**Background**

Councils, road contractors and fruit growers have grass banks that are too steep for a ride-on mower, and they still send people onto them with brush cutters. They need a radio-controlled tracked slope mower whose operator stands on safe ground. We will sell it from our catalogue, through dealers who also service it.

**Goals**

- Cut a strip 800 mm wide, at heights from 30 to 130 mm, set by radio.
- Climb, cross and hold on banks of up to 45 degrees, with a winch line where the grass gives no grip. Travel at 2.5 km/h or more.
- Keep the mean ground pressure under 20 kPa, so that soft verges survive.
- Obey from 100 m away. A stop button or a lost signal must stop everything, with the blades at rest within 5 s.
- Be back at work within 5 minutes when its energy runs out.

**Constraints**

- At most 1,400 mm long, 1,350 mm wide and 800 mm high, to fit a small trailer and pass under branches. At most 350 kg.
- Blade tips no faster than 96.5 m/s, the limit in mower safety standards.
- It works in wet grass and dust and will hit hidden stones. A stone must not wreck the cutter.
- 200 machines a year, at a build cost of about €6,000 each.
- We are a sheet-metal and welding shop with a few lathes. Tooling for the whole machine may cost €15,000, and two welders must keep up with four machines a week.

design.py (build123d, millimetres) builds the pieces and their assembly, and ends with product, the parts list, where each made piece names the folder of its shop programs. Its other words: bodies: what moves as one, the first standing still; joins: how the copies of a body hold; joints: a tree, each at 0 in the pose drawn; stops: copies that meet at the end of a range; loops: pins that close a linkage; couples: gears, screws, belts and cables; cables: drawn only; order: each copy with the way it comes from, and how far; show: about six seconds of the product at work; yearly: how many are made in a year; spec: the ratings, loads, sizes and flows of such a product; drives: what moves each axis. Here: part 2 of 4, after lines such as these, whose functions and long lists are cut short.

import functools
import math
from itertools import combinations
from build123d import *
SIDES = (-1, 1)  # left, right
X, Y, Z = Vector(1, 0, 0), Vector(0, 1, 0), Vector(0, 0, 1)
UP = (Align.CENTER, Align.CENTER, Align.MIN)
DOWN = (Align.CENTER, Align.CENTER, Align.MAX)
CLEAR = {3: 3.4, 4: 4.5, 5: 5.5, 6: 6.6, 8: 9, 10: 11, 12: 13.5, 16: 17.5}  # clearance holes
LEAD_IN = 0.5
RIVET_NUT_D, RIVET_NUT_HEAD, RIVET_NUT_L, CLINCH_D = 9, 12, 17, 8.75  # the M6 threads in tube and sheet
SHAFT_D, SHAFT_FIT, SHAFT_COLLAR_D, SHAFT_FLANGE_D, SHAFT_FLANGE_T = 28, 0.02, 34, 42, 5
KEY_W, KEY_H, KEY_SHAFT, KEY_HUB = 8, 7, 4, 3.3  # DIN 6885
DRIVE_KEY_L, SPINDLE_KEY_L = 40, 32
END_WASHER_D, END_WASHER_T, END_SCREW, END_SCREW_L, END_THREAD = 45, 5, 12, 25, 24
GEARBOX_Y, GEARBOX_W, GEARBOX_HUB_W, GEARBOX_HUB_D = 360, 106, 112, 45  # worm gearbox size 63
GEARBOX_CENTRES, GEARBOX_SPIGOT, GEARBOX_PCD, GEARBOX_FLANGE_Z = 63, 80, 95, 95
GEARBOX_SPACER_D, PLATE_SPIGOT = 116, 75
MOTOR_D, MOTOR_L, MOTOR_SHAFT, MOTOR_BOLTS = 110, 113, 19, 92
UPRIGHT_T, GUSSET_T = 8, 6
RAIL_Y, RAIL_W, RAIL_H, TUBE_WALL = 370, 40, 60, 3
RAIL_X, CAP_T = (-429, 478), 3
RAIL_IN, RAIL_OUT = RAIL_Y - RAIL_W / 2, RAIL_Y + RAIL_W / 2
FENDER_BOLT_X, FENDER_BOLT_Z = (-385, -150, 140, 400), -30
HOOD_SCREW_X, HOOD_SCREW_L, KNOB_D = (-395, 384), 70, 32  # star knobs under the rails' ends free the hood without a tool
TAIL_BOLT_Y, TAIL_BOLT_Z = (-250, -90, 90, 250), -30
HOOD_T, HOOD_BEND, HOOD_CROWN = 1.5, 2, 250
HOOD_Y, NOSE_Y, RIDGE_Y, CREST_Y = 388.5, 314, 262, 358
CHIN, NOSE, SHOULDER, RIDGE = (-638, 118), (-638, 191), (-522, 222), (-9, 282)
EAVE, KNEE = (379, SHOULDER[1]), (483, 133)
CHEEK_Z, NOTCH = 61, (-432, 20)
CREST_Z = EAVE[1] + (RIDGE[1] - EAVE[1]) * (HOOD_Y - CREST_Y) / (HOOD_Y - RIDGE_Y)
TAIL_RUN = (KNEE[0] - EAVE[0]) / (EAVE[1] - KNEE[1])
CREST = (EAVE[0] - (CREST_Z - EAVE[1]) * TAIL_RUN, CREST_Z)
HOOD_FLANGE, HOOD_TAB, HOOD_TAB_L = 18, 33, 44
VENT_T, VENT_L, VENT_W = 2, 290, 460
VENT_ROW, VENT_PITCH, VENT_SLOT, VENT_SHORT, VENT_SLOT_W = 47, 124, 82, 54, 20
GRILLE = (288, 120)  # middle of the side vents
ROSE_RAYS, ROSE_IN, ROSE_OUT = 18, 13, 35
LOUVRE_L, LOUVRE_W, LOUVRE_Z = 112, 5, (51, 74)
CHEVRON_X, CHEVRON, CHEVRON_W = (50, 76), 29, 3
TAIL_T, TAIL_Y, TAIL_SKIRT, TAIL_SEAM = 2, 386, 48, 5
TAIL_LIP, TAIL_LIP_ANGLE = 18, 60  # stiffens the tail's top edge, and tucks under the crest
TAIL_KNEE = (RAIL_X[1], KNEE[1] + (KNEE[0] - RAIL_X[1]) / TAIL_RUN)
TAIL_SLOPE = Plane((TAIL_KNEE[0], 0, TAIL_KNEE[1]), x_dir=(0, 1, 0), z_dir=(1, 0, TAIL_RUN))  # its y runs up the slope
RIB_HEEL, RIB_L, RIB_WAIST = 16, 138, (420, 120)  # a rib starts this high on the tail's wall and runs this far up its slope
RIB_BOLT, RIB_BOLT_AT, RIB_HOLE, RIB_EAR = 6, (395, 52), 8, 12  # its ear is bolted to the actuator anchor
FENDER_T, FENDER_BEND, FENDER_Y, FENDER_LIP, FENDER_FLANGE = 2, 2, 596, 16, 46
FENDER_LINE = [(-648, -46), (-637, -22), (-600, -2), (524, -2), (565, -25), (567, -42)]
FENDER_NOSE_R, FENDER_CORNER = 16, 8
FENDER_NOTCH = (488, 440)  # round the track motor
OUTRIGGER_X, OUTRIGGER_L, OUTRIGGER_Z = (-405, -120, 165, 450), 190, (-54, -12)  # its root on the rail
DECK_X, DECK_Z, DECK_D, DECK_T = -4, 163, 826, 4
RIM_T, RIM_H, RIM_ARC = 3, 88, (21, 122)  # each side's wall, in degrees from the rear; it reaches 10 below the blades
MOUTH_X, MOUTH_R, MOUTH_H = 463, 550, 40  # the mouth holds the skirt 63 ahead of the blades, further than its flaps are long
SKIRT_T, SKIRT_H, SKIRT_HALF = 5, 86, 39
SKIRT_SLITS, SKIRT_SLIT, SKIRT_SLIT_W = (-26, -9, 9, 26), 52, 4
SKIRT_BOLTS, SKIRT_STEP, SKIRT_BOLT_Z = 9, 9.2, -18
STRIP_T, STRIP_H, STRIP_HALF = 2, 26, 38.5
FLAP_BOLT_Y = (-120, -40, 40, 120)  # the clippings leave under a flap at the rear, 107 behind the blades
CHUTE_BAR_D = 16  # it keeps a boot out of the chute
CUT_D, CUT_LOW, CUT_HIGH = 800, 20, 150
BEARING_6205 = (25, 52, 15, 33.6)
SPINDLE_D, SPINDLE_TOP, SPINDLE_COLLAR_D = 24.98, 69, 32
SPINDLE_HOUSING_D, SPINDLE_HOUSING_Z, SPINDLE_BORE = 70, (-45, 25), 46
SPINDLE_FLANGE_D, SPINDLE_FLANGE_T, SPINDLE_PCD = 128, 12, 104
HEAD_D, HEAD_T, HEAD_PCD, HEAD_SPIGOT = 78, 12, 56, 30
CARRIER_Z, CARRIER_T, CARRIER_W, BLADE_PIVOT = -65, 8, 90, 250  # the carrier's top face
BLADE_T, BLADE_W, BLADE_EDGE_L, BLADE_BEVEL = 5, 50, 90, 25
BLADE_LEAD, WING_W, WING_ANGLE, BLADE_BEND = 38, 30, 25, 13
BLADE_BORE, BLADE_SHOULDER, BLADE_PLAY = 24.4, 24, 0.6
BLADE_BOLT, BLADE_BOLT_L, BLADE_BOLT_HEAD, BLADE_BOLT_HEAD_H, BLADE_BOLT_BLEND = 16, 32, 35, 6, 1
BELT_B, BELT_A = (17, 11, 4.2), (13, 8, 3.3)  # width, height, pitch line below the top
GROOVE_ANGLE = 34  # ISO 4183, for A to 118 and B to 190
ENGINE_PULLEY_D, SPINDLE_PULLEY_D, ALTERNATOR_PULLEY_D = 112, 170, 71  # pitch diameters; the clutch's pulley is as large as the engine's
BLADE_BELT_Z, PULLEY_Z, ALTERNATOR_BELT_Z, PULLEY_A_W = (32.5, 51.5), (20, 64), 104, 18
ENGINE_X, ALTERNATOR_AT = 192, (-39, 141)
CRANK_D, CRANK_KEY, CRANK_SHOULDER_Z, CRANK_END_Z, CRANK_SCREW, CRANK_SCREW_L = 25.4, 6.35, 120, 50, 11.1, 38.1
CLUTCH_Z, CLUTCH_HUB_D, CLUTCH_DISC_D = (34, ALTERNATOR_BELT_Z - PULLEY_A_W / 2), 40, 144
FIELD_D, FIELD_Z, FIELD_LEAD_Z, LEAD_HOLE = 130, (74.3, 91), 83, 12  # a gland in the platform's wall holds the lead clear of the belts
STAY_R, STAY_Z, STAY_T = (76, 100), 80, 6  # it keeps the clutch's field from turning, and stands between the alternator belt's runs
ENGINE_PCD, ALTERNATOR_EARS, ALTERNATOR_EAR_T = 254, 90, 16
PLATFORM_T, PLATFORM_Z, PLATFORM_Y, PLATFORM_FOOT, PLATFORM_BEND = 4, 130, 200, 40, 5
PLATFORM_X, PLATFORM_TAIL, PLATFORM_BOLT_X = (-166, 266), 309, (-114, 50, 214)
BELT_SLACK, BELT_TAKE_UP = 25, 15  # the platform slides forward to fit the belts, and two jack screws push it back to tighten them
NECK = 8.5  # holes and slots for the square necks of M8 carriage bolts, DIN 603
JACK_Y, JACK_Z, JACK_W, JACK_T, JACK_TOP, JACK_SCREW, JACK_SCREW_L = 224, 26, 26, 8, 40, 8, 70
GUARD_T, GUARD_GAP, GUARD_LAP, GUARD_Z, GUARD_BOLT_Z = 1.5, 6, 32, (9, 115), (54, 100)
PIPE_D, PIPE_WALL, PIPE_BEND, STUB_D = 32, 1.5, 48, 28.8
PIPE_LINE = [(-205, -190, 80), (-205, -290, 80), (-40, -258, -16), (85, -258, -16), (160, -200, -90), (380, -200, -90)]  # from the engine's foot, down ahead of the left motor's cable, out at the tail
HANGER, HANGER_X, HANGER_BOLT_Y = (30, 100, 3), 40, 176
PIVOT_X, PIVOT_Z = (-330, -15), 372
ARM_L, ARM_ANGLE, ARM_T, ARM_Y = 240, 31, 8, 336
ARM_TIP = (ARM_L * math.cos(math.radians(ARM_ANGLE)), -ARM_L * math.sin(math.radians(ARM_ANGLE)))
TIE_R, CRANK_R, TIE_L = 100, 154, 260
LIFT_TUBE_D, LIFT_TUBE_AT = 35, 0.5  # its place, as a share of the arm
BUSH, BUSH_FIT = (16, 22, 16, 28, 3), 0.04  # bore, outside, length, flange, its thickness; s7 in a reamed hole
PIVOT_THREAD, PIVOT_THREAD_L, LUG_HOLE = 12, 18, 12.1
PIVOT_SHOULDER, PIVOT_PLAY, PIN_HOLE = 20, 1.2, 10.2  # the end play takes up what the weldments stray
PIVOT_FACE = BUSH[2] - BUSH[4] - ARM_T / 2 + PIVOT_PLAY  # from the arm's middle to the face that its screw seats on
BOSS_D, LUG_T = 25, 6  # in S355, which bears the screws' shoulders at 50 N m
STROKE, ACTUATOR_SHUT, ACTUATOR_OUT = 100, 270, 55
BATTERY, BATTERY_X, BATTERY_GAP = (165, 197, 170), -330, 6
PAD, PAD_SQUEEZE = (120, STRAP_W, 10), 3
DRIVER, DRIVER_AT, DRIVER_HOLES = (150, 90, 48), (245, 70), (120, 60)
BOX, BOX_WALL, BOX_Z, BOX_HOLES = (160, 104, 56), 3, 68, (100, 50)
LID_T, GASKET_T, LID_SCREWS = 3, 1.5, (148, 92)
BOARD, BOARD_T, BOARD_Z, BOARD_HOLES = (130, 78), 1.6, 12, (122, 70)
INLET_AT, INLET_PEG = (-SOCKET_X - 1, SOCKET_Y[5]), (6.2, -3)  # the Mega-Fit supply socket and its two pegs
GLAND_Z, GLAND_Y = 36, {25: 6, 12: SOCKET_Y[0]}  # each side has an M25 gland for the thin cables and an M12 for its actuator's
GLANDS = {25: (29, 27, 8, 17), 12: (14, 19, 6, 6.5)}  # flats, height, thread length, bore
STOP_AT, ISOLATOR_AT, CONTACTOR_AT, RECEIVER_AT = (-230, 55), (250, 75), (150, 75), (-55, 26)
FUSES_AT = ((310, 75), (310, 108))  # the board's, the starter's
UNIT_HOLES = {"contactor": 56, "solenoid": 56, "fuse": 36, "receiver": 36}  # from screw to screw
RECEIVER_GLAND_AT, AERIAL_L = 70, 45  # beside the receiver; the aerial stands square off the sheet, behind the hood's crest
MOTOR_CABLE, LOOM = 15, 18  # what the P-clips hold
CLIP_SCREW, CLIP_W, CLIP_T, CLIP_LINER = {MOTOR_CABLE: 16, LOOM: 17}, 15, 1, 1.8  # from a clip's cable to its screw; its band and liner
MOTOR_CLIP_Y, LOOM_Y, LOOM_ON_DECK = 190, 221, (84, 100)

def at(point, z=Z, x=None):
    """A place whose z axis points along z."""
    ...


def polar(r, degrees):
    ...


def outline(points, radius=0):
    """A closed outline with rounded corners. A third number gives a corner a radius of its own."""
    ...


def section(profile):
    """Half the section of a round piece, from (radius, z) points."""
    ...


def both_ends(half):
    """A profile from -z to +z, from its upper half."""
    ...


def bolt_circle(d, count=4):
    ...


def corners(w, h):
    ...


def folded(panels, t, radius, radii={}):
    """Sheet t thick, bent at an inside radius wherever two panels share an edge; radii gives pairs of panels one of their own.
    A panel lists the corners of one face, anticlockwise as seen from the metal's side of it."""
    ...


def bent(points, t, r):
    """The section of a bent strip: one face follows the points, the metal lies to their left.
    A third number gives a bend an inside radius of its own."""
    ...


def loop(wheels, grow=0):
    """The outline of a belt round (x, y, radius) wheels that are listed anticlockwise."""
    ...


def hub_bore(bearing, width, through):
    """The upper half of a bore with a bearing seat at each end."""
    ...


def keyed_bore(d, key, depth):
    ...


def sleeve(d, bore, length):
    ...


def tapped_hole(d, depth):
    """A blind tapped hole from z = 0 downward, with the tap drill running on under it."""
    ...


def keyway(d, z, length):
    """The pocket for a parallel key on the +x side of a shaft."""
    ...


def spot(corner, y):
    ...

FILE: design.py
@functools.cache
def make_right_hood_side():
    y = HOOD_Y
    shoulder, eave, cheek = spot(SHOULDER, y), spot(EAVE, y), (SHOULDER[0], y, CHEEK_Z)
    front, rear = (NOTCH[0], y, HOOD_T), (RAIL_X[1] - 8, y, HOOD_T)
    relief = (SHOULDER[0], y, SHOULDER[1] - 2.5)
    wall = [shoulder, eave, spot(KNEE, y), (KNEE[0], y, 6), (rear[0], y, 6), rear, front, spot(NOTCH, y), cheek, relief]
    facet = [eave, shoulder, spot(RIDGE, RIDGE_Y), spot(CREST, CREST_Y)]
    corner = [relief, cheek, spot(CHIN, NOSE_Y), spot(NOSE, NOSE_Y)]
    tab = [(-HOOD_TAB_L / 2, HOOD_FLANGE), (6 - HOOD_TAB_L / 2, HOOD_TAB), (HOOD_TAB_L / 2 - 6, HOOD_TAB), (HOOD_TAB_L / 2, HOOD_FLANGE)]
    edge = [(front[0], HOOD_FLANGE), *[(x + along, width) for x in HOOD_SCREW_X for along, width in tab], (rear[0], HOOD_FLANGE)]
    flange = [front, rear, *[(x, y - width, HOOD_T) for x, width in edge[::-1]]]
    with BuildPart() as side:
        add(folded([wall, facet, corner, flange], HOOD_T, HOOD_BEND))
        with BuildSketch(Plane(spot(GRILLE, y), x_dir=X, z_dir=Y)):
            Circle(1.5)
            with PolarLocations(0, ROSE_RAYS, 90):
                add(outline([(ROSE_IN, -1, 0), (ROSE_OUT, -3, 2), (ROSE_OUT, 3, 2), (ROSE_IN, 1, 0)]))
            with Locations(*[(0, s * z) for z in LOUVRE_Z for s in SIDES]):
                SlotOverall(LOUVRE_L, LOUVRE_W)
            for s in SIDES:
                for x in CHEVRON_X:
                    edge = [(x + CHEVRON, CHEVRON), (x, 0), (x + CHEVRON, -CHEVRON)]
                    add(outline([(s * u, v) for u, v in edge + [(u + CHEVRON_W, v) for u, v in edge[::-1]]]))
        extrude(amount=HOOD_T, mode=Mode.SUBTRACT)
        with Locations(*[(x, RAIL_Y, 0) for x in HOOD_SCREW_X]):
            Cylinder(CLINCH_D / 2, HOOD_T, align=UP, mode=Mode.SUBTRACT)  # for M6 clinch nuts
    return side.part


def make_left_hood_side():
    with BuildPart() as side:
        add(mirror(make_right_hood_side(), Plane.YZ, mode=Mode.PRIVATE))
    return side.part


def make_vent_panel():
    with BuildPart() as panel:
        with BuildSketch():
            RectangleRounded(VENT_L, VENT_W, 10)
            with GridLocations(2 * VENT_ROW, VENT_PITCH, 2, 3):
                SlotOverall(VENT_SLOT, VENT_SLOT_W, rotation=90, mode=Mode.SUBTRACT)
            with GridLocations(2 * VENT_ROW, VENT_PITCH, 3, 2):
                SlotOverall(VENT_SLOT, VENT_SLOT_W, rotation=90, mode=Mode.SUBTRACT)
            with GridLocations(2 * VENT_ROW, 3 * VENT_PITCH - VENT_SLOT + VENT_SHORT, 3, 2):
                SlotOverall(VENT_SHORT, VENT_SLOT_W, rotation=90, mode=Mode.SUBTRACT)
        extrude(amount=VENT_T)
    return panel.part


def tail_wall(y, z):
    """A place on the inside of the tail panel's upright wall; z points forward, y up."""
    return at((RAIL_X[1], y, z), -X, -Y)


def tail_slope(y, up):
    """A place on the inside of the tail panel's slope; z points inward."""
    return TAIL_SLOPE.location * at((y, up, 0), -Z, -X)


def make_tail_panel():
    x, skirt = RAIL_X[1], RAIL_IN - 6
    low, high = ((TAIL_KNEE[0] - (z - TAIL_KNEE[1]) * TAIL_RUN, z) for z in (EAVE[1] - 3, CREST_Z - (TAIL_SEAM + TAIL_T) * math.cos(math.atan(TAIL_RUN))))
    half = [(x, skirt, -TAIL_SKIRT), (x, skirt, 5), (x, TAIL_Y, 5), spot(TAIL_KNEE, TAIL_Y)]
    slope = [spot(TAIL_KNEE, TAIL_Y), spot(low, TAIL_Y), spot(high, CREST_Y - 2)]
    lip = [slope[-1], tuple(Vector(slope[-1]) + TAIL_SLOPE.y_dir.rotate(Axis.Y, -TAIL_LIP_ANGLE) * TAIL_LIP)]
    with BuildPart() as panel:
        add(folded([p + [(a, -b, c) for a, b, c in p[::-1]] for p in (half, slope, lip)], TAIL_T, TAIL_T))
        holes = [(tail_wall(y, TAIL_BOLT_Z), CLEAR[6]) for y in TAIL_BOLT_Y]
        holes += [(tail_wall(s * DRIVER_AT[0], DRIVER_AT[1]) * Pos(p), CLEAR[5]) for s in SIDES for p in corners(*DRIVER_HOLES)]
        holes += [(tail_wall(0, BOX_Z) * Pos(p), CLEAR[5]) for p in corners(*BOX_HOLES)]
        holes += [(tail_slope(*p) * Pos(s * UNIT_HOLES[unit] / 2, 0), CLEAR[5]) for unit, p in (("contactor", CONTACTOR_AT), ("receiver", RECEIVER_AT), *[("fuse", p) for p in FUSES_AT]) for s in SIDES]
        holes += [(tail_slope(*RECEIVER_AT) * Pos(RECEIVER_GLAND_AT, 0), 12.5), (tail_slope(*STOP_AT), 22.5), (tail_slope(*ISOLATOR_AT), 22.5)]
        for place, d in holes:
            with Locations(place):
                Cylinder(d / 2, 3 * TAIL_T, mode=Mode.SUBTRACT)
    return panel.part


def make_tail_rib():
    x, z = RIB_BOLT_AT
    tip, nose = (TAIL_SLOPE.from_local_coords((0, RIB_L, -depth)) for depth in (0, TAIL_LIP))
    with BuildPart() as rib:
        with BuildSketch(Plane.XZ):
            add(outline([(RAIL_X[1], RIB_HEEL), (*TAIL_KNEE, 6), (tip.X, tip.Z), (nose.X, nose.Z, 3), (*RIB_WAIST, 40), (x - RIB_EAR, z + RIB_EAR, 8), (x - RIB_EAR, z - RIB_EAR, 8)]))
            with Locations(RIB_BOLT_AT):
                Circle(RIB_HOLE / 2, mode=Mode.SUBTRACT)
        extrude(amount=TAIL_T / 2, both=True)
    return rib.part


@functools.cache
def make_left_fender():
    inner, outer, notch = -RAIL_OUT - FENDER_T, -FENDER_Y, -FENDER_NOTCH[1]
    a, b, c, d, e, f = FENDER_LINE
    z = c[1]
    front, rear = (NOTCH[0] + 10, inner, z), (RAIL_X[1] - 4, inner, z)
    top = [spot(c, outer), spot(d, outer), spot(d, notch), (FENDER_NOTCH[0], notch, z), (FENDER_NOTCH[0], inner, z), rear, front, spot(c, inner)]
    panels = [top, [front, rear, (rear[0], inner, -FENDER_FLANGE), (front[0], inner, -FENDER_FLANGE)]]
    panels += [[spot(p, outer), spot(q, outer), spot(q, y), spot(p, y)] for p, q, y in ((a, b, inner), (b, c, inner), (d, e, notch), (e, f, notch))]
    for p, q in ((b, c), (c, d), (d, e)):  # the outer lip, mitred at each bend
        run = (Vector(spot(q, 0)) - Vector(spot(p, 0))).normalized()
        down = run.cross(Y) * -FENDER_LIP
        cut = [run * (FENDER_LIP * (0.6 if k in (b, e) else 0.3)) for k in (p, q)]
        panels.append([spot(q, outer), spot(p, outer), tuple(Vector(spot(p, outer)) + down + cut[0]), tuple(Vector(spot(q, outer)) + down - cut[1])])
    with BuildPart() as fender:
        add(folded(panels, FENDER_T, FENDER_BEND, {(2, 3): FENDER_NOSE_R}))
        across = fender.edges().filter_by(lambda edge: abs(edge.length - FENDER_T) < 0.01)
        fillet([across.sort_by_distance(spot(p, y))[0] for p, y in ((a, inner), (a, outer), (f, notch), (f, outer))], FENDER_CORNER)
        with Locations(*[at((x, inner, FENDER_BOLT_Z), Y) for x in FENDER_BOLT_X]):
            Cylinder(4, FENDER_T, align=UP, mode=Mode.SUBTRACT)
        with Locations(*[(x, inner, OUTRIGGER_Z[1] + 1.5) for x in OUTRIGGER_X]):
            Box(GUSSET_T + 10, 2 * FENDER_T, FENDER_FLANGE, align=DOWN, mode=Mode.SUBTRACT)  # clears an outrigger and its welds
    return fender.part


def make_right_fender():
    with BuildPart() as fender:
        add(mirror(make_left_fender(), Plane.XZ, mode=Mode.PRIVATE))
    return fender.part


# ---------------------------------------------------------------- deck, cutter and lift

SKIRT_ANGLES = [(k - (SKIRT_BOLTS - 1) / 2) * SKIRT_STEP for k in range(SKIRT_BOLTS)]
PLATFORM_BOLTS = [(x, s * (PLATFORM_Y + PLATFORM_FOOT - 14)) for x in PLATFORM_BOLT_X for s in SIDES]
LUG_Y = ARM_Y - PIVOT_FACE - LUG_T / 2
LUG_H = PIVOT_Z + ARM_TIP[1] - DECK_Z
CHUTE_ROOT, MOUTH_ROOT = (polar(DECK_D / 2, a) for a in RIM_ARC)  # where the cheeks leave the rim
RIM_HALF = (RIM_ARC[1] - RIM_ARC[0]) / 2
MOUTH_HALF = math.degrees(math.asin((MOUTH_ROOT[1] - RIM_T) / MOUTH_R))
CHEEK_L = round(MOUTH_ROOT[0] + MOUTH_X - MOUTH_R + polar(MOUTH_R, MOUTH_HALF)[0])
CHUTE_X, CHUTE_W = CHUTE_ROOT[0] + CHEEK_L, round(2 * CHUTE_ROOT[1])


def make_deck_top():
    land = 1  # the walls stand out by this, for their corner weld
    with BuildPart() as top:
        with BuildSketch():
            with Locations((MOUTH_R - MOUTH_X, 0)):
                Circle(MOUTH_R - land)
            Rectangle(MOUTH_X, 2 * (MOUTH_ROOT[1] - land), align=(Align.MAX, Align.CENTER), mode=Mode.INTERSECT)
            Rectangle(CHUTE_X - land, CHUTE_W - 2 * land, align=(Align.MIN, Align.CENTER))
            Circle(DECK_D / 2 - land)
            Circle(SPINDLE_HOUSING_D / 2 + 0.25, mode=Mode.SUBTRACT)
            with Locations(*bolt_circle(SPINDLE_PCD)):
                Circle(CLEAR[8] / 2, mode=Mode.SUBTRACT)
            with Locations(*PLATFORM_BOLTS):
                Rectangle(NECK, NECK, mode=Mode.SUBTRACT)
        extrude(amount=-DECK_T)
    return top.part


def band(d, t, top, height, half):
    """A strip rolled to an inside diameter d, over half degrees each side of +x."""
    with BuildPart() as strip:
        revolve(Rot(0, 0, -half) * section([(d / 2, top), (d / 2 + t, top), (d / 2 + t, top - height), (d / 2, top - height)]), Axis.Z, 2 * half)
    return strip.part


def skirt_places(d):
    return [at((*polar(d / 2, a), SKIRT_BOLT_Z), polar(1, a), Z) for a in SKIRT_ANGLES]


def make_rim_half():
    return band(DECK_D - 2 * RIM_T, RIM_T, -DECK_T, RIM_H - DECK_T, RIM_HALF)


def make_deck_cheek():
    with BuildPart() as cheek:
        with Locations((0, 0, -DECK_T)):
            Box(CHEEK_L, RIM_T, RIM_H - DECK_T, align=DOWN)
    return cheek.part


def make_mouth_rim():
    with BuildPart() as rim:  # the grass enters under it
        add(band(2 * (MOUTH_R - RIM_T), RIM_T, -DECK_T, MOUTH_H - DECK_T, MOUTH_HALF))
        with Locations(*skirt_places(2 * MOUTH_R)):
            Cylinder(CLEAR[6] / 2, 4 * RIM_T, mode=Mode.SUBTRACT)
    return rim.part


def make_skirt():
    with BuildPart() as skirt:
        add(band(2 * MOUTH_R, SKIRT_T, -DECK_T, SKIRT_H, SKIRT_HALF))
        with Locations(*skirt_places(2 * MOUTH_R)):
            Cylinder(CLEAR[6] / 2, 4 * SKIRT_T, mode=Mode.SUBTRACT)
        with Locations(*[Rot(0, 0, a) * Pos(MOUTH_R, 0, -DECK_T - SKIRT_H) for a in SKIRT_SLITS]):
            Box(4 * SKIRT_T, SKIRT_SLIT_W, SKIRT_SLIT, align=UP, mode=Mode.SUBTRACT)  # slits part it into flaps
    return skirt.part


def make_skirt_strip():
    with BuildPart() as strip:
        add(band(2 * (MOUTH_R + SKIRT_T), STRIP_T, SKIRT_BOLT_Z + STRIP_H / 2, STRIP_H, STRIP_HALF))
        with Locations(*skirt_places(2 * (MOUTH_R + SKIRT_T))):
            Cylinder(CLEAR[6] / 2, 4 * STRIP_T, mode=Mode.SUBTRACT)
    return strip.part


def across_chute(width, t, top, height):
    """A flat strip with the flap's bolt holes, from x = 0 rearward."""
    with BuildPart() as strip:
        with BuildSketch(Plane.YZ):
            with Locations((0, top)):
                Rectangle(width, height, align=(Align.CENTER, Align.MAX))
            with Locations(*[(y, SKIRT_BOLT_Z) for y in FLAP_BOLT_Y]):
                Circle(CLEAR[6] / 2, mode=Mode.SUBTRACT)
        extrude(amount=t)
    return strip.part


def make_chute_lip():
    return across_chute(CHUTE_W - 2 * RIM_T, RIM_T, -DECK_T, MOUTH_H - DECK_T)


def make_chute_bar():
    with BuildPart() as bar:
        with Locations(at((0, 0, 0), Y)):
            Cylinder(CHUTE_BAR_D / 2, 2 * (CHUTE_ROOT[1] - RIM_T))
    return bar.part


def make_chute_flap():
    return across_chute(CHUTE_W, SKIRT_T, -DECK_T, SKIRT_H)


def make_flap_strip():
    return across_chute(CHUTE_W - 2 * RIM_T, STRIP_T, SKIRT_BOLT_Z + STRIP_H / 2, STRIP_H)


def make_deck_lug():
    with BuildPart() as lug:
        with BuildSketch(Plane.XZ):
            add(outline([(-105, -LUG_H), (-22, -LUG_H), (-22, 8 - LUG_H), (18, -18, 10), (18, 18, 17), (-18, 18, 14), (-105, 12 - LUG_H)]))
            Circle(LUG_HOLE / 2, mode=Mode.SUBTRACT)
        extrude(amount=LUG_T / 2, both=True)
    return lug.part


GUARD_ENDS = [Pos(PLATFORM_X[0], 0, 0) * Rot(0, 0, 180), Pos(PLATFORM_X[1], 0, 0)]
GUARD_SEATS = [at((-GUARD_LAP / 2, s * PLATFORM_Y, z), s * Y) for s in SIDES for z in GUARD_BOLT_Z]
LOOM_SEAT = at((LOOM_ON_DECK[0], PLATFORM_Y, LOOM_ON_DECK[1] - CLIP_SCREW[LOOM]), Y, -Z)
WALL_SEATS = [end * seat for end in GUARD_ENDS for seat in GUARD_SEATS] + [LOOM_SEAT]
LEAD_SEAT = at((ENGINE_X, PLATFORM_Y, FIELD_LEAD_Z), Y)
HANGER_SEAT = Pos(ENGINE_X + HANGER_X, -HANGER_BOLT_Y, PLATFORM_Z)


def make_belt_guard():
    y = PLATFORM_Y
    with BuildPart() as guard:
        extrude(Pos(0, 0, GUARD_Z[0]) * bent([(-GUARD_LAP, y), (GUARD_GAP, y), (GUARD_GAP, -y), (-GUARD_LAP, -y)], GUARD_T, HOOD_BEND), GUARD_Z[1] - GUARD_Z[0], Z)
        with Locations(*GUARD_SEATS):
            Cylinder(4, GUARD_T, align=UP, mode=Mode.SUBTRACT)
    return guard.part


def make_engine_platform():
    wall, under, foot = PLATFORM_Y - PLATFORM_T, PLATFORM_Z - PLATFORM_T, PLATFORM_Y + PLATFORM_FOOT
    front, rear = PLATFORM_X
    with BuildPart() as platform:
        with BuildSketch(Plane.YZ.offset(front)):
            add(bent([(-foot, 0), (-wall, 0), (-wall, under), (wall, under), (wall, 0), (foot, 0)], PLATFORM_T, PLATFORM_BEND))
        extrude(amount=rear - front)
        with BuildSketch(Plane.XY.offset(under)):
            add(outline([(rear, 20 - wall), (PLATFORM_TAIL, -110, 30), (PLATFORM_TAIL, 110, 30), (rear, wall - 20)]))
        extrude(amount=PLATFORM_T)
        with BuildSketch():
            with Locations((ENGINE_X, 0)):
                Circle(36)
                with Locations(*bolt_circle(ENGINE_PCD)):
                    Circle(CLEAR[10] / 2)
            with Locations(ALTERNATOR_AT):
                SlotCenterToCenter(2 * BELT_TAKE_UP, 82)
                with Locations(*[(s * ALTERNATOR_EARS, 0) for s in SIDES]):
                    SlotCenterToCenter(2 * BELT_TAKE_UP + NECK, NECK)
            with Locations(*[(x + (BELT_SLACK - BELT_TAKE_UP) / 2, y) for x, y in PLATFORM_BOLTS]):
                SlotCenterToCenter(BELT_SLACK + BELT_TAKE_UP + NECK, CLEAR[8] + 1)
        extrude(amount=PLATFORM_Z, mode=Mode.SUBTRACT)
        with Locations(*WALL_SEATS, HANGER_SEAT):
            Cylinder(CLINCH_D / 2, PLATFORM_T, align=DOWN, mode=Mode.SUBTRACT)
        with Locations(LEAD_SEAT):
            Cylinder(LEAD_HOLE / 2, PLATFORM_T, align=DOWN, mode=Mode.SUBTRACT)
    return platform.part


def jack_plate(foot):
    """The outline of a jack screw's post or pad, which stands at height foot."""
    return outline([(-JACK_W / 2, foot), (JACK_W / 2, foot), (JACK_W / 2, JACK_TOP, 6), (-JACK_W / 2, JACK_TOP, 6)])


def make_jack_post():
    with BuildPart() as post:
        extrude(Plane.YZ * jack_plate(0), JACK_T, X)
        with Locations(at((0, 0, JACK_Z), -X)):
            Hole(JACK_SCREW / 2)
    return post.part


def make_jack_pad():
    with BuildPart() as pad:
        extrude(Plane.YZ * jack_plate(PLATFORM_T), JACK_T, X)
    return pad.part


def make_clutch_stay():
    (near, far), top = STAY_R, PLATFORM_Z - PLATFORM_T
    with BuildPart() as stay:
        extrude(Plane.XZ * outline([(near, top), (near, STAY_Z, 5), (far, STAY_Z, 5), (far, top)]), STAY_T / 2, both=True)
    return stay.part


def make_tail_pipe():
    with BuildPart() as pipe:
        with BuildLine() as path:
            FilletPolyline(*PIPE_LINE, radius=PIPE_BEND)
        with BuildSketch(Plane(PIPE_LINE[0], z_dir=-Y)):
            Circle(PIPE_D / 2)
            Circle(PIPE_D / 2 - PIPE_WALL, mode=Mode.SUBTRACT)
        sweep(path=path.line)
    return pipe.part


def make_pipe_hanger():
    w, length, t = HANGER
    with BuildPart() as hanger:
        with BuildSketch():
            with Locations((0, w / 2 - length / 2)):
                RectangleRounded(w, length, 3)
            SlotCenterToCenter(4, CLEAR[6], mode=Mode.SUBTRACT)
        extrude(amount=t)
    return hanger.part


HOUSING_MID, HOUSING_L = sum(SPINDLE_HOUSING_Z) / 2, SPINDLE_HOUSING_Z[1] - SPINDLE_HOUSING_Z[0]
SPINDLE_HOUSING_INSIDE = [(r, z + HOUSING_MID) for r, z in both_ends(hub_bore(BEARING_6205, HOUSING_L, SPINDLE_BORE))]
SPINDLE_HOUSING_OUTSIDE = [(SPINDLE_HOUSING_D / 2 - 1, SPINDLE_HOUSING_Z[0]), (SPINDLE_HOUSING_D / 2, SPINDLE_HOUSING_Z[0] + 1), (SPINDLE_HOUSING_D / 2, 0), (SPINDLE_FLANGE_D / 2, 0),
                           (SPINDLE_FLANGE_D / 2, SPINDLE_FLANGE_T), (SPINDLE_HOUSING_D / 2 + 3, SPINDLE_FLANGE_T), (SPINDLE_HOUSING_D / 2, SPINDLE_FLANGE_T + 3),
                           (SPINDLE_HOUSING_D / 2, SPINDLE_HOUSING_Z[1])]


def make_spindle_housing():
    with BuildPart() as housing:
        revolve(section(SPINDLE_HOUSING_INSIDE + SPINDLE_HOUSING_OUTSIDE[::-1]), Axis.Z)
        with Locations(*bolt_circle(SPINDLE_PCD)):
            Hole(4)  # M8
    return housing.part


SPINDLE_KEY_Z = 48
SPINDLE_PROFILE = [(HEAD_SPIGOT / 2 - 1, CARRIER_Z - 6), (HEAD_SPIGOT / 2, CARRIER_Z - 5), (HEAD_SPIGOT / 2, CARRIER_Z), (HEAD_D / 2, CARRIER_Z), (HEAD_D / 2, CARRIER_Z + HEAD_T),
                   (SPINDLE_COLLAR_D / 2 + 3, CARRIER_Z + HEAD_T), (SPINDLE_COLLAR_D / 2, CARRIER_Z + HEAD_T + 3), (SPINDLE_COLLAR_D / 2, SPINDLE_HOUSING_Z[0]),
                   (SPINDLE_D / 2, SPINDLE_HOUSING_Z[0]), (SPINDLE_D / 2, SPINDLE_TOP - 1), (SPINDLE_D / 2 - 1, SPINDLE_TOP)]


def make_spindle():
    with BuildPart() as spindle:
        revolve(section([(0, SPINDLE_PROFILE[0][1]), *SPINDLE_PROFILE, (0, SPINDLE_TOP)]), Axis.Z)
        with Locations((0, 0, SPINDLE_TOP)):
            add(tapped_hole(END_SCREW, END_THREAD), mode=Mode.SUBTRACT)
        add(keyway(BEARING_6205[0], SPINDLE_KEY_Z, SPINDLE_KEY_L), mode=Mode.SUBTRACT)
        with Locations(*bolt_circle(HEAD_PCD)):
            Hole(5)  # M10
    return spindle.part


SPINDLE_SPACER = (SPINDLE_COLLAR_D, 25.2, HOUSING_L - 2 * BEARING_6205[2])


def make_spindle_spacer():
    return sleeve(*SPINDLE_SPACER)


CARRIER_HOLE, CARRIER_SINK = BLADE_BOLT + 0.25, BLADE_BOLT + 2 * BLADE_BOLT_BLEND + 0.25


def make_blade_carrier():
    end = BLADE_PIVOT + 30
    with BuildPart() as carrier:
        with BuildSketch():
            add(outline([(-end, -30), (0, -CARRIER_W / 2, 200), (end, -30), (end, 30), (0, CARRIER_W / 2, 200), (-end, 30)], 25))
            Circle(HEAD_SPIGOT / 2 + 0.15, mode=Mode.SUBTRACT)
            with Locations(*bolt_circle(HEAD_PCD)):
                Circle(CLEAR[10] / 2, mode=Mode.SUBTRACT)
            with Locations(*[(s * BLADE_PIVOT, 0) for s in SIDES]):
                Circle(CARRIER_HOLE / 2, mode=Mode.SUBTRACT)
        extrude(amount=-CARRIER_T)
        with Locations(*[at((s * BLADE_PIVOT, 0, -CARRIER_T), -Z) for s in SIDES]):
            CounterSinkHole(CARRIER_HOLE / 2, CARRIER_SINK / 2, CARRIER_T, 90)  # clears the blend under the bolt's shoulder
    return carrier.part


BLADE_TIP = math.sqrt((CUT_D / 2) ** 2 - BLADE_LEAD ** 2) - BLADE_PIVOT


def make_blade():
    half, start = BLADE_W / 2, BLADE_TIP - BLADE_EDGE_L
    wing = polar(WING_W, WING_ANGLE)
    a, b = (start + 10, half + 6, 0), (BLADE_TIP - 4, half + 6, 0)
    flat = [(0, -half, 0), (start - 16, -half, 0), (start, -BLADE_LEAD, 0), (BLADE_TIP, -BLADE_LEAD, 0), (BLADE_TIP, 10, 0), (b[0], half - 4, 0), b, a, (a[0], half, 0), (0, half, 0)]
    with BuildPart() as blade:
        add(folded([flat, [a, b, (b[0], b[1] + wing[0], wing[1]), (a[0], a[1] + wing[0], wing[1])]], BLADE_T, BLADE_BEND))
        Cylinder(half, BLADE_T, align=UP)
        Hole(BLADE_BORE / 2)
        run = BLADE_T / math.tan(math.radians(BLADE_BEVEL))
        extrude(Plane.YZ * outline([(-BLADE_LEAD, 0), (run - BLADE_LEAD, BLADE_T), (-BLADE_LEAD, BLADE_T)]), BLADE_TIP, mode=Mode.SUBTRACT)  # cutting edge
    return blade.part


BLADE_BOLT_SHANK = [(BLADE_BOLT / 2 - 1.5, -BLADE_BOLT_L), (BLADE_BOLT / 2, 1.5 - BLADE_BOLT_L), (BLADE_BOLT / 2, -BLADE_BOLT_BLEND), (BLADE_BOLT / 2 + BLADE_BOLT_BLEND, 0),
                    (BLADE_SHOULDER / 2, 0), (BLADE_SHOULDER / 2, BLADE_T + BLADE_PLAY)]  # quenched and tempered to class 10.9; its nut takes 180 N m


def make_blade_bolt():
    with BuildPart() as bolt:
        with BuildSketch(Plane.XY.offset(BLADE_T + BLADE_PLAY)):
            RegularPolygon(BLADE_BOLT_HEAD / 2, 6, major_radius=False)
        extrude(amount=BLADE_BOLT_HEAD_H)
        revolve(section([(0, -BLADE_BOLT_L), *BLADE_BOLT_SHANK, (0, BLADE_T + BLADE_PLAY)]), Axis.Z)
    return bolt.part


def groove(d, belt, z):
    """A V groove of pitch diameter d, from -z to +z; the belt's top lies flush with the rim."""
    width, height, sunk = belt
    depth = height + 4
    floor = width / 2 - depth * math.tan(math.radians(GROOVE_ANGLE / 2))
    return [(d / 2 + sunk, z - width / 2), (d / 2 + sunk - depth, z - floor), (d / 2 + sunk - depth, z + floor), (d / 2 + sunk, z + width / 2)]


def belt_grooves(d):
    return [p for z in BLADE_BELT_Z for p in groove(d, BELT_B, z)]


ENGINE_PULLEY_R, ENGINE_PULLEY_TOP = ENGINE_PULLEY_D / 2 + BELT_A[2], ALTERNATOR_BELT_Z + PULLEY_A_W / 2
ENGINE_PULLEY_OUTSIDE = [(ENGINE_PULLEY_R, CLUTCH_Z[1]), *groove(ENGINE_PULLEY_D, BELT_A, ALTERNATOR_BELT_Z), (ENGINE_PULLEY_R, ENGINE_PULLEY_TOP), (22, ENGINE_PULLEY_TOP), (22, CRANK_SHOULDER_Z)]
ENGINE_PULLEY_BORE, CRANK_KEY_HUB = CRANK_D + 0.05, 2.9


def make_engine_pulley():
    bore = ENGINE_PULLEY_BORE / 2
    with BuildPart() as pulley:
        revolve(section([(bore, CLUTCH_Z[1]), *ENGINE_PULLEY_OUTSIDE, (bore + LEAD_IN, CRANK_SHOULDER_Z), (bore, CRANK_SHOULDER_Z - LEAD_IN)]), Axis.Z)
        extrude(keyed_bore(ENGINE_PULLEY_BORE, CRANK_KEY, CRANK_KEY_HUB), CRANK_SHOULDER_Z, mode=Mode.SUBTRACT)
    return pulley.part


LIFT_TUBE = (ARM_TIP[0] * LIFT_TUBE_AT, ARM_TIP[1] * LIFT_TUBE_AT)


def lift_arm(crank, holes):
    """A bell crank: the arm trails down to the deck, the crank stands upright."""
    with BuildPart() as arm:
        with BuildSketch(Plane.XZ):
            for far, radius in ((ARM_TIP, 21), ((0, crank), 14)):
                add(Face(Wire(loop([(0, 0, 26), (*far, radius)]))))
            fillet(vertices().sort_by_distance((26, 15, 0))[0], 20)
            for centre, d in [((0, 0), BUSH[1]), (ARM_TIP, BUSH[1]), ((0, TIE_R), PIN_HOLE), *holes]:
                with Locations(centre):
                    Circle(d / 2, mode=Mode.SUBTRACT)
        extrude(amount=ARM_T / 2, both=True)
    return arm.part


def make_front_lift_arm():
    return lift_arm(TIE_R, [(LIFT_TUBE, 8)])  # vents the lift tube


def make_rear_lift_arm():
    return lift_arm(CRANK_R, [((0, CRANK_R), PIN_HOLE)])


LIFT_TUBE_L = 2 * ARM_Y - ARM_T


def make_lift_tube():
    return sleeve(LIFT_TUBE_D, LIFT_TUBE_D - 2 * TUBE_WALL, LIFT_TUBE_L)


# ---------------------------------------------------------------- control board and its bought enclosure

BOX_POST, BOX_THREAD = 12, 7.5
BOX_ENTRIES = {d: [at((-s * BOX[0] / 2, y, GLAND_Z), -s * X) for s in SIDES] for d, y in GLAND_Y.items()}

def make_control_box():
    w, h, deep = BOX
    with BuildPart() as box:
        with BuildSketch():
            RectangleRounded(w, h, 6)
        extrude(amount=deep)
        with BuildSketch(Plane.XY.offset(BOX_WALL)):
            RectangleRounded(w - 2 * BOX_WALL, h - 2 * BOX_WALL, 3)
            with Locations(*corners(*LID_SCREWS)):
                RectangleRounded(BOX_POST, BOX_POST, 3, mode=Mode.SUBTRACT)
        extrude(amount=deep, mode=Mode.SUBTRACT)
        with Locations(*corners(*BOARD_HOLES)):
            Cylinder(4, BOARD_Z, align=UP)
        with Locations(*corners(*BOX_HOLES)):
            Cylinder(7, 9, align=UP)
            Cylinder(2.5, BOX_THREAD, align=UP, mode=Mode.SUBTRACT)  # M5, in brass inserts
        for d, entries in BOX_ENTRIES.items():
            with Locations(*entries):
                Cylinder(d / 2 + 3, GLANDS[d][2], align=DOWN)
                Cylinder(d / 2, GLANDS[d][2], align=DOWN, mode=Mode.SUBTRACT)  # pitch 1.5
        with Locations(*[(x, y, BOARD_Z) for x, y in corners(*BOARD_HOLES)]):
            Cylinder(1.15, 9.5, align=DOWN, mode=Mode.SUBTRACT)
        with Locations(*[(x, y, deep) for x, y in corners(*LID_SCREWS)]):
            Cylinder(1.4, 12, align=DOWN, mode=Mode.SUBTRACT)
    return box.part


def make_box_lid():
    with BuildPart() as lid:
        with BuildSketch():
            RectangleRounded(*BOX[:2], 6)
            with Locations(*corners(*LID_SCREWS)):
                Circle(2, mode=Mode.SUBTRACT)
        extrude(amount=LID_T)
    return lid.part


def make_box_gasket():
    with BuildPart() as gasket:
        with BuildSketch():
            RectangleRounded(*BOX[:2], 6)
            RectangleRounded(BOX[0] - 10, BOX[1] - 10, 3, mode=Mode.SUBTRACT)
            with Locations(*corners(*LID_SCREWS)):
                RectangleRounded(BOX_POST, BOX_POST, 5.9)
                Circle(2, mode=Mode.SUBTRACT)
        extrude(amount=GASKET_T)
    return gasket.part


def make_control_board():
    with BuildPart() as board:
        with BuildSketch():
            Rectangle(*BOARD)
            with Locations(*corners(*BOARD_HOLES)):
                Circle(1.6, mode=Mode.SUBTRACT)
            with Locations(INLET_AT), Locations(*[(s * INLET_PEG[0], INLET_PEG[1]) for s in SIDES]):
                Circle(1.5, mode=Mode.SUBTRACT)
        extrude(amount=BOARD_T)
    return board.part



MOTOR_AT = (GEARBOX_CENTRES, 0, GEARBOX_FLANGE_Z)
MOTOR_FLANGE, GEARBOX_FLANGE_T = 112, 14


def make_gearbox():
    """Worm gearbox: the output axis is y, the worm stands upright behind it."""
    with BuildPart() as box:
        with BuildSketch(Plane.XZ):
            add(outline([(-72, -72), (102, -72), (102, 72), (-72, 72)], 14))
        extrude(amount=GEARBOX_W / 2 - 8, both=True)
        with Locations(*[(x, 0, 0) for x in range(-48, 90, 16)]):
            Box(5, GEARBOX_W - 30, 150)  # cooling ribs
        with Locations(at((0, 0, 0), Y)):
            Cylinder(GEARBOX_SPACER_D / 2, GEARBOX_W)
            Cylinder(GEARBOX_SPIGOT / 2, GEARBOX_HUB_W - 1)
        with Locations(MOTOR_AT):
            Cylinder(38, 30, align=DOWN)
            Box(MOTOR_FLANGE, MOTOR_FLANGE, GEARBOX_FLANGE_T, align=DOWN)
            Cylinder(35, 3, align=DOWN, mode=Mode.SUBTRACT)  # the motor's spigot
            Cylinder(14.1, 150, align=DOWN, mode=Mode.SUBTRACT)
            with Locations((0, 0, -144)):
                Cylinder(20.1, 12, mode=Mode.SUBTRACT)
            with Locations(*corners(MOTOR_BOLTS, MOTOR_BOLTS)):
                Cylinder(4, GEARBOX_FLANGE_T, align=DOWN, mode=Mode.SUBTRACT)
        with Locations(at((0, 0, 0), Y)):
            Cylinder(GEARBOX_HUB_D / 2 + 0.1, GEARBOX_HUB_W, mode=Mode.SUBTRACT)
            Cylinder(GEARBOX_CENTRES - 14, 30, mode=Mode.SUBTRACT)
        with Locations(*[at((x, s * GEARBOX_W / 2, z), s * Y) for x, z in bolt_circle(GEARBOX_PCD) for s in SIDES]):
            Cylinder(4, 17, align=DOWN, mode=Mode.SUBTRACT)
    return box.part


def make_gearbox_output():
    with BuildPart() as output:
        Cylinder(GEARBOX_HUB_D / 2, GEARBOX_HUB_W)
        Cylinder(GEARBOX_CENTRES - 14.5, 29.8)  # worm wheel
        extrude(keyed_bore(SHAFT_D, KEY_W, KEY_HUB), GEARBOX_HUB_W, both=True, mode=Mode.SUBTRACT)
    return output.part


def make_gearbox_worm():
    with BuildPart() as worm:
        with Locations((0, 0, -5)):
            Cylinder(14, 140, align=DOWN)
        with Locations((0, 0, -144)):
            Cylinder(20, 11.8)  # thrust bearing
        extrude(keyed_bore(MOTOR_SHAFT, 6, 2.8), -44, mode=Mode.SUBTRACT)
    return worm.part


MOTOR_GLAND_Z = 50


def make_track_motor():
    r = MOTOR_D / 2
    with BuildPart() as motor:
        revolve(section([(0, -2.5), (35, -2.5), (35, 0), (r - 8, 0), (r - 8, 24), (r - 2, 24), (r - 2, 66), (r, 66), (r, MOTOR_L - 26, 20), (r - 5, MOTOR_L, 3), (r - 9, MOTOR_L),
                         (r - 9, MOTOR_L - 2), (0, MOTOR_L - 2)]), Axis.Z)
        with BuildSketch():
            RectangleRounded(MOTOR_FLANGE, MOTOR_FLANGE, 8)
            with Locations(*corners(MOTOR_BOLTS, MOTOR_BOLTS)):
                Circle(CLEAR[8] / 2, mode=Mode.SUBTRACT)
        extrude(amount=8)
        with Locations((0, 0, MOTOR_L - 2)):
            for radius, count in ((16, 6), (28, 12), (39, 18)):
                with PolarLocations(radius, count):
                    Box(7, 8, 8, mode=Mode.SUBTRACT)  # air grille of the brake's cowl
        with Locations(*[at((*polar(r - 1, a), 80), polar(1, a), Z) for a in (20, 110, 200, 290)]):
            Cylinder(4, 4, align=UP)  # cowl screws
        with Locations(at((0, r - 4, MOTOR_GLAND_Z), Y)):
            Cylinder(13, 22, align=UP)  # cable gland
        Cylinder(MOTOR_SHAFT / 2 + 0.1, 120, mode=Mode.SUBTRACT)
        with Locations((0, 0, 15)):
            Cylinder(28, 50, align=UP, mode=Mode.SUBTRACT)
    return motor.part


def make_track_motor_rotor():
    with BuildPart() as rotor:
        with Locations((0, 0, 15.1)):
            Cylinder(27.5, 49.8, align=UP)
            Cylinder(MOTOR_SHAFT / 2, 57, align=DOWN)
        extrude(Pos(0, 0, -8) * keyed_bore(MOTOR_SHAFT, 6, 2.5), -30)
    return rotor.part


STARTER_AT = (30, 150, 110)
ENGINE_EARTH, ENGINE_KILL = (-40, 135, 9), (-60, 96, 150)


def make_engine():
    """Vertical-shaft single: the crank's axis is z, its foot lies on z = 0, the cylinder points to -x."""
    with BuildPart() as engine:
        with BuildSketch():
            RectangleRounded(220, 270, 40)
        extrude(amount=18)
        Cylinder(35, 8, align=DOWN)  # pilot
        Cylinder(115, 175, align=UP)
        with Locations((-165, 0, 105)):
            Box(130, 100, 100)
            with GridLocations(14, 0, 7, 1):
                Box(4, 140, 136)  # cooling fins
        with Locations((-243, 0, 105)):
            Box(30, 90, 84)  # rocker cover
        with BuildSketch(Plane.XY.offset(175)):
            add(Face(Wire(loop([(0, 0, 160), (-170, 0, 72)]))))
        extrude(amount=75)
        fillet(engine.edges().group_by(Axis.Z)[-1], 25)
        with Locations((0, 0, 250)):
            Cone(105, 88, 35, align=UP)  # fan screen
            with PolarLocations(58, 18), Locations((0, 0, 35)):
                Box(46, 7, 12, mode=Mode.SUBTRACT)
        with Locations((STARTER_AT[0], 135, 120)):
            Cylinder(34, 112)  # starter
        with Locations(at((STARTER_AT[0], 165, STARTER_AT[2]), Y)):
            Cylinder(4, 14, align=UP)  # its terminal
        with Locations(at(ENGINE_EARTH, Y), at(ENGINE_KILL, Y)):
            Cylinder(4, 14, align=UP)  # earth stud, ignition stop terminal
        with BuildSketch(Plane.XY.offset(180)):
            with Locations((-150, 135)):
                RectangleRounded(130, 90, 20)
        extrude(amount=70)  # air cleaner
        with Locations((95, -105, 18)):
            Cylinder(10, 240, align=UP)
            with Locations((0, 0, 240)):
                Cylinder(17, 14, align=UP)  # oil filler and dipstick, under the hatch
        with Locations((0, 0, -8)):
            Cylinder(16.1, 200, align=UP, mode=Mode.SUBTRACT)
        with Locations((0, 0, 40)):
            Cylinder(70, 100, align=UP, mode=Mode.SUBTRACT)
        with Locations(*bolt_circle(ENGINE_PCD)):
            Cylinder(5, 18, align=UP, mode=Mode.SUBTRACT)
    return engine.part


def make_crankshaft():
    shoulder, end = CRANK_SHOULDER_Z - PLATFORM_Z, CRANK_END_Z - PLATFORM_Z
    with BuildPart() as crank:
        revolve(section([(0, end), (CRANK_D / 2 - 1, end), (CRANK_D / 2, end + 1), (CRANK_D / 2, shoulder), (16, shoulder), (16, 40.1), (65, 40.1), (65, 139.9), (16, 139.9), (16, 190), (0, 190)]), Axis.Z)
        with Locations((CRANK_D / 2 - 0.5, 0, (shoulder + end) / 2)):
            Box(CRANK_KEY, CRANK_KEY, 64)  # its 1/4 inch key
        with Locations(at((0, 0, end), -Z)):
            add(tapped_hole(CRANK_SCREW, END_THREAD), mode=Mode.SUBTRACT)
    return crank.part


def make_muffler():
    with BuildPart() as muffler:
        with BuildSketch(Plane.YZ.offset(-265)):
            with Locations((-140, 105)):
                RectangleRounded(90, 120, 30)
        extrude(amount=120)
        with Locations(at((-222, -50, 105), -Y)):
            Cylinder(7, 50, align=UP)  # from the exhaust port
        with Locations(at(Vector(PIPE_LINE[0]) + Y * 10, -Y)):
            Cylinder(STUB_D / 2, 45, align=UP)
            Cylinder(STUB_D / 2 - PIPE_WALL, 45, align=UP, mode=Mode.SUBTRACT)  # the tail pipe slips over this, and is free to grow
        with Locations(at((-145, -140, 105), X)):
            Cylinder(8, 15, align=UP)
        with BuildSketch(Plane.XZ.offset(140)):
            add(bent([(-130, 170), (-130, 80), (110, 80)], 1, 5))
        extrude(amount=150)  # heat shield, before and under the tank
    return muffler.part


def make_clutch_rotor():
    """Hub, rotor, armature and pulley of the cutter's clutch, as one because it is engaged"""
    (low, top), hub, disc, rim = CLUTCH_Z, CLUTCH_HUB_D / 2, CLUTCH_DISC_D / 2, ENGINE_PULLEY_D / 2 + BELT_B[2]
    under, over = FIELD_Z[0] - 0.3, FIELD_Z[1] + 0.1
    with BuildPart() as rotor:
        revolve(section([(0, low), (30, low), (30, PULLEY_Z[0]), (rim, PULLEY_Z[0]), *belt_grooves(ENGINE_PULLEY_D), (rim, PULLEY_Z[1]), (disc, PULLEY_Z[1]), (disc, under),
                         (hub, under), (hub, over), (hub + 3, over), (hub + 3, top), (0, top)]), Axis.Z)
        extrude(keyed_bore(ENGINE_PULLEY_BORE, CRANK_KEY, CRANK_KEY_HUB), top, mode=Mode.SUBTRACT)
    return rotor.part


STAY_TURN = math.degrees(math.atan2(ALTERNATOR_AT[1], ALTERNATOR_AT[0] - ENGINE_X))


def make_clutch_field():
    low, top = FIELD_Z
    with BuildPart() as field:
        with Locations((0, 0, low)):
            Cylinder(FIELD_D / 2, top - low, align=UP)
        with BuildSketch(Plane.XY.offset(top).rotated((0, 0, STAY_TURN))):  # the forked tab
            Rectangle(STAY_R[1] - 4, 30, align=(Align.MIN, Align.CENTER))
            with Locations((STAY_R[0] - 2, 0)):
                Rectangle(40, STAY_T + 1, align=(Align.MIN, Align.CENTER), mode=Mode.SUBTRACT)
        extrude(amount=-4)
        with Locations(at((0, FIELD_D / 2 - 2, FIELD_LEAD_Z), Y)):
            Box(16, 10, 14, align=UP)  # two-pole socket
        Hole(CLUTCH_HUB_D / 2 + 0.05)
    return field.part


def make_fuel_tank():
    with BuildPart() as tank:
        with BuildSketch(Plane.XY.offset(95)):
            with Locations((0, -222)):
                RectangleRounded(200, 120, 25)
        extrude(amount=150)
        fillet(tank.edges().group_by(Axis.Z)[-1] + tank.edges().group_by(Axis.Z)[0], 12)
        with Locations((0, -195, 245)):
            Cylinder(27, 24, align=UP)  # vented cap
        with Locations((0, -140, 140)):
            Box(60, 50, 30)  # bracket and fuel outlet
    return tank.part


def make_alternator():
    with BuildPart() as alternator:
        Cylinder(62, 135, align=UP)
        fillet(alternator.edges().group_by(Axis.Z)[-1], 12)
        with BuildSketch():
            SlotCenterToCenter(2 * ALTERNATOR_EARS, 26)
        extrude(amount=ALTERNATOR_EAR_T)
        with Locations((0, 0, 100)), PolarLocations(62, 16):
            Box(8, 9, 30, mode=Mode.SUBTRACT)  # air slots
        with Locations((25, 25, 135), (25, -25, 135)):
            Cylinder(4, 14, align=UP)  # terminals
        Cylinder(8.6, 110, align=UP, mode=Mode.SUBTRACT)
        with Locations((0, 0, 30)):
            Cylinder(42, 50, align=UP, mode=Mode.SUBTRACT)
        with Locations(*[(s * ALTERNATOR_EARS, 0) for s in SIDES]):
            Cylinder(NECK / 2, ALTERNATOR_EAR_T, align=UP, mode=Mode.SUBTRACT)
            Cylinder(6, 2, align=UP, mode=Mode.SUBTRACT)
    return alternator.part


def make_alternator_rotor():
    z, rim = ALTERNATOR_BELT_Z - PLATFORM_Z, ALTERNATOR_PULLEY_D / 2 + BELT_A[2]
    with BuildPart() as rotor:
        revolve(section([(0, z - 16), (11, z - 16), (11, z - 9), (rim, z - 9), *groove(ALTERNATOR_PULLEY_D, BELT_A, z), (rim, z + 9), (8.5, z + 9),
                         (8.5, 30.1), (41.5, 30.1), (41.5, 79.9), (8.5, 79.9), (8.5, 108), (0, 108)]), Axis.Z)
    return rotor.part


def make_spindle_pulley():
    rim, hub, top = SPINDLE_PULLEY_D / 2 + BELT_B[2], 16, SPINDLE_TOP + 1
    low, high = PULLEY_Z
    with BuildPart() as pulley:
        revolve(section([(0, SPINDLE_HOUSING_Z[1]), (hub, SPINDLE_HOUSING_Z[1]), (hub, 28), (28, 28), (28, 38), (rim - 22, 38), (rim - 22, low), (rim, low), *belt_grooves(SPINDLE_PULLEY_D),
                         (rim, high), (rim - 22, high), (rim - 22, 50), (28, 50), (28, top), (0, top)]), Axis.Z)
        extrude(keyed_bore(BEARING_6205[0], KEY_W, KEY_HUB), top, mode=Mode.SUBTRACT)
    return pulley.part


def v_belt(belt, wheels):
    width, height, sunk = belt
    path = Wire(loop(wheels))
    low = width / 2 - height * math.tan(math.radians(GROOVE_ANGLE / 2))  # the section that it has on its pulleys
    with BuildPart() as part:
        with BuildSketch(Plane(path @ 0, x_dir=(path % 0).cross(Z), z_dir=path % 0)):
            Polygon((sunk, -width / 2), (sunk, width / 2), (sunk - height, low), (sunk - height, -low), align=None)
        sweep(path=path)
    return part.part


def make_blade_belt():
    return v_belt(BELT_B, [(0, 0, SPINDLE_PULLEY_D / 2), (ENGINE_X, 0, ENGINE_PULLEY_D / 2)])


def make_alternator_belt():
    return v_belt(BELT_A, [(*ALTERNATOR_AT, ALTERNATOR_PULLEY_D / 2), (ENGINE_X, 0, ENGINE_PULLEY_D / 2)])


EYE, EYE_SLOT, ROD_D, ACTUATOR_MOTOR = 28, 10.2, 25, 46


def make_actuator():
    """The rear pin lies along y through the origin, the rod points to +z, the motor lies at -x."""
    low, gear, top = 18, 45, ACTUATOR_SHUT - 28
    with BuildPart() as housing:
        with BuildSketch(Plane.XY.offset(low)):
            with Locations((-ACTUATOR_MOTOR / 2, 0)):
                SlotCenterToCenter(ACTUATOR_MOTOR, ACTUATOR_MOTOR + 6)
        extrude(amount=gear)
        fillet(housing.edges().group_by(Axis.Z)[0] + housing.edges().group_by(Axis.Z)[-1], 2.5)
        with BuildSketch(Plane.XZ):
            Circle(EYE / 2)
            Rectangle(EYE, low, align=(Align.CENTER, Align.MIN))
            Circle(5.1, mode=Mode.SUBTRACT)
        extrude(amount=EYE / 2, both=True)
        Box(2 * EYE, EYE_SLOT, EYE + 2, mode=Mode.SUBTRACT)
        with Locations((0, 0, low + gear)):
            Cylinder(19, top - low - gear, align=UP)
            Cylinder(ROD_D / 2 + 0.15, top, align=UP, mode=Mode.SUBTRACT)
        with Locations((-ACTUATOR_MOTOR, 0, low + gear)):
            Cylinder(21, 92, align=UP)
        with Locations(at((-ACTUATOR_MOTOR - 24, 0, 40), -X)):
            Cylinder(5, 10, align=UP)  # cable gland
    return housing.part


def make_actuator_rod():
    with BuildPart() as rod:
        with Locations((0, 0, 63)):
            Cylinder(ROD_D / 2, ACTUATOR_SHUT - 63 - EYE / 2, align=UP)
        with BuildSketch(Plane.XZ.shift_origin((0, 0, ACTUATOR_SHUT))):
            Circle(EYE / 2)
            Rectangle(EYE, EYE - 2, align=(Align.CENTER, Align.MAX))
            Circle(5.1, mode=Mode.SUBTRACT)
        extrude(amount=EYE / 2, both=True)
        with Locations((0, 0, ACTUATOR_SHUT)):
            Box(2 * EYE, EYE_SLOT, 40, mode=Mode.SUBTRACT)
    return rod.part


POST = (55, 75, 8)  # a battery's terminals: x, y and height


def make_battery():
    with BuildPart() as battery:
        Box(*BATTERY, align=UP)
        fillet(battery.edges().filter_by(Axis.Z), 6)
        chamfer(battery.edges().group_by(Axis.Z)[-1], 2)
        with Locations(*[(POST[0], s * POST[1], BATTERY[2]) for s in SIDES]):
            Cylinder(9, POST[2], align=UP)
            with Locations((0, 0, POST[2])):
                Cylinder(3, 14, align=DOWN, mode=Mode.SUBTRACT)
    return battery.part


def make_battery_pad():
    with BuildPart() as pad:
        Box(*PAD, align=DOWN)
    return pad.part


FUSE_STUDS = (34, 62)  # traction, alternator


def make_terminal_fuse():
    with BuildPart() as fuse:
        with BuildSketch():
            with Locations((FUSE_STUDS[1] / 2, 0)):
                SlotCenterToCenter(FUSE_STUDS[1], 20)
            Circle(CLEAR[6] / 2, mode=Mode.SUBTRACT)
        extrude(amount=3)
        with Locations(*[(x, 0, 3) for x in FUSE_STUDS]):
            Box(22, 20, 18, align=UP)
            Cylinder(4, 30, align=UP)
    return fuse.part


def make_fuse_holder():
    with BuildPart() as holder:
        Box(52, 18, 24, align=UP)
        fillet(holder.edges().filter_by(Axis.Z), 4)
        with Locations(*[(s * 14, 0, 24) for s in SIDES]):
            Cylinder(2.5, 8, align=UP)  # terminals
        with Locations(*[(s * UNIT_HOLES["fuse"] / 2, 0) for s in SIDES]):
            Cylinder(2.5, 10, align=UP, mode=Mode.SUBTRACT)
    return holder.part


DRIVER_STUDS = {"plus": (-20, 25), "minus": (20, 25), "signal": (0, 0), "motor": (0, -25)}


def make_motor_driver():
    w, h, deep = DRIVER
    with BuildPart() as driver:
        Box(w, h, deep, align=UP)
        fillet(driver.edges().filter_by(Axis.Z), 4)
        with Locations((0, h / 2, deep / 2), (0, -h / 2, deep / 2)), GridLocations(10, 0, 11, 1):
            Box(5, 16, deep - 12, mode=Mode.SUBTRACT)  # cooling grooves
        with Locations(*[(*p, deep) for p in DRIVER_STUDS.values()]):
            Cylinder(8, 8, align=UP)
        with Locations(*corners(*DRIVER_HOLES)):
            Cylinder(2.5, 10, align=UP, mode=Mode.SUBTRACT)
    return driver.part


def relay(d, length, holes):
    """A can on a foot with two tapped holes; two main studs and a block for the coil stand on its end."""
    with BuildPart() as part:
        with BuildSketch():
            SlotCenterToCenter(holes, 16)
            with Locations(*[(s * holes / 2, 0) for s in SIDES]):
                Circle(2.5, mode=Mode.SUBTRACT)
        extrude(amount=6)
        Cylinder(d / 2, length, align=UP)
        with Locations((0, 0, length)):
            Box(d, d, 8, align=DOWN)
            with Locations((-12, 6), (12, 6)):
                Cylinder(4, 10, align=UP)
            with Locations((0, -14)):
                Box(12, 5, 8, align=UP)
    return part.part


RELAY_L = 42


def make_contactor():
    return relay(44, RELAY_L, UNIT_HOLES["contactor"])


def make_starter_solenoid():
    return relay(40, RELAY_L, UNIT_HOLES["solenoid"])


def make_receiver():
    with BuildPart() as receiver:
        Box(52, 32, 16, align=UP)
        fillet(receiver.edges().filter_by(Axis.Z), 4)
        with Locations(at((-26, 0, 8), -X)):
            Cylinder(4, 4, align=UP)  # socket
        with Locations((0, 0, 16)):
            Cylinder(3, AERIAL_L, align=UP)
        with Locations(*[(s * UNIT_HOLES["receiver"] / 2, 0) for s in SIDES]):
            Cylinder(2.5, 10, align=UP, mode=Mode.SUBTRACT)
    return receiver.part


def make_stop_body():
    with BuildPart() as body:
        Cylinder(14.75, 11, align=UP)
        fillet(body.edges().group_by(Axis.Z)[-1], 1.2)
        Cylinder(11, 13, align=DOWN)
        with Locations((0, 0, 11)):
            Cylinder(9.2, 12, mode=Mode.SUBTRACT)
    return body.part


def make_stop_head():
    with BuildPart() as head:
        with Locations((0, 0, 20)):
            Cylinder(20, 19, align=UP)
        fillet(head.edges().group_by(Axis.Z)[-1], 9.5)
        with Locations((0, 0, 10.2)):
            Cylinder(9, 12, align=UP)
    return head.part


def make_stop_contacts():
    with BuildPart() as contacts:
        with Locations((0, 0, -13)):
            Box(29.5, 29.5, 6, align=DOWN)
        with Locations((-5, 0, -19), (5, 0, -19)):
            Box(9.7, 38, 28, align=DOWN)
        with Locations(*[(x, y, -47) for x, y in corners(10, 28)]):
            Cylinder(3.25, 2, mode=Mode.SUBTRACT)  # terminals
    return contacts.part


def make_panel_nut(z):
    with BuildPart() as nut:
        with Locations((0, 0, z)):
            Cylinder(14.5, 6, align=UP)
        with PolarLocations(14.5, 12):
            Hole(1.45)
        Hole(11)
    return nut.part


KEY_PIN_Z = 4


def make_isolator():
    with BuildPart() as isolator:
        with Locations((0, 0, -TAIL_T)):
            Cylinder(23, 36, align=DOWN)
            Cylinder(11, 16, align=UP)
        with Locations((-12, 0, -38), (12, 0, -38)):
            Cylinder(4, 10, align=DOWN)
        Cylinder(6.1, 14, align=UP, mode=Mode.SUBTRACT)
        with BuildSketch(Plane.XY.offset(KEY_PIN_Z - 1.6)):  # a bayonet holds the key while it is on
            Circle(8.6)
            with Locations((-1.6, -1.6)):
                Rectangle(12, 12, align=(Align.MIN, Align.MIN), mode=Mode.INTERSECT)
        extrude(amount=3.2, mode=Mode.SUBTRACT)
        with Locations((0, 0, KEY_PIN_Z)):
            Box(3.2, 8.6, 14, align=(Align.CENTER, Align.MIN, Align.MIN), mode=Mode.SUBTRACT)
    return isolator.part


def make_isolator_key():
    with BuildPart() as key:
        Cylinder(6, 22, align=UP)
        with Locations(at((0, 0, KEY_PIN_Z), X)):
            Cylinder(1.5, 8.2, align=UP)
        with BuildSketch(Plane.XY.offset(18)):
            SlotOverall(44, 12)
        extrude(amount=16)
    return key.part


# ---------------------------------------------------------------- standard parts


def hexagon(flats, height):
    """A hexagon with its corners turned off at 30 degrees."""
    with BuildPart() as part:
        with BuildSketch():
            RegularPolygon(flats / 2, 6, major_radius=False)
        extrude(amount=height)
        drop = 0.062 * flats
        revolve(section([(0, 0), (0.48 * flats, 0), (0.59 * flats, drop), (0.59 * flats, height - drop), (0.48 * flats, height), (0, height)]), Axis.Z, mode=Mode.INTERSECT)
    return part.part


def shank(d, length):
    with BuildPart() as part:
        Cylinder(d / 2, length, align=DOWN)
        chamfer(part.edges().group_by(Axis.Z)[0], 0.6)
    return part.part


def socket(flats, top, depth):
    with BuildPart() as part:
        with BuildSketch(Plane.XY.offset(top)):
            RegularPolygon(flats / 2, 6, major_radius=False)
        extrude(amount=-depth)
    return part.part


FLATS = {6: 10, 8: 13, 10: 16, 12: 18, 16: 24}


def make_hex_bolt(d, length):
    with BuildPart() as bolt:
        add(hexagon(FLATS[d], {8: 5.3, 10: 6.4, 16: 10}[d]))
        add(shank(d, length))
    return bolt.part


def make_cap_screw(d, length):
    head, key = {6: (10, 5), 8: (13, 6), CRANK_SCREW: (16.7, 9.5), 12: (18, 10)}[d]
    with BuildPart() as screw:
        Cylinder(head / 2, d, align=UP)
        chamfer(screw.edges().group_by(Axis.Z)[-1], 0.08 * d)
        add(socket(key, d, 0.55 * d), mode=Mode.SUBTRACT)
        add(shank(d, length))
    return screw.part
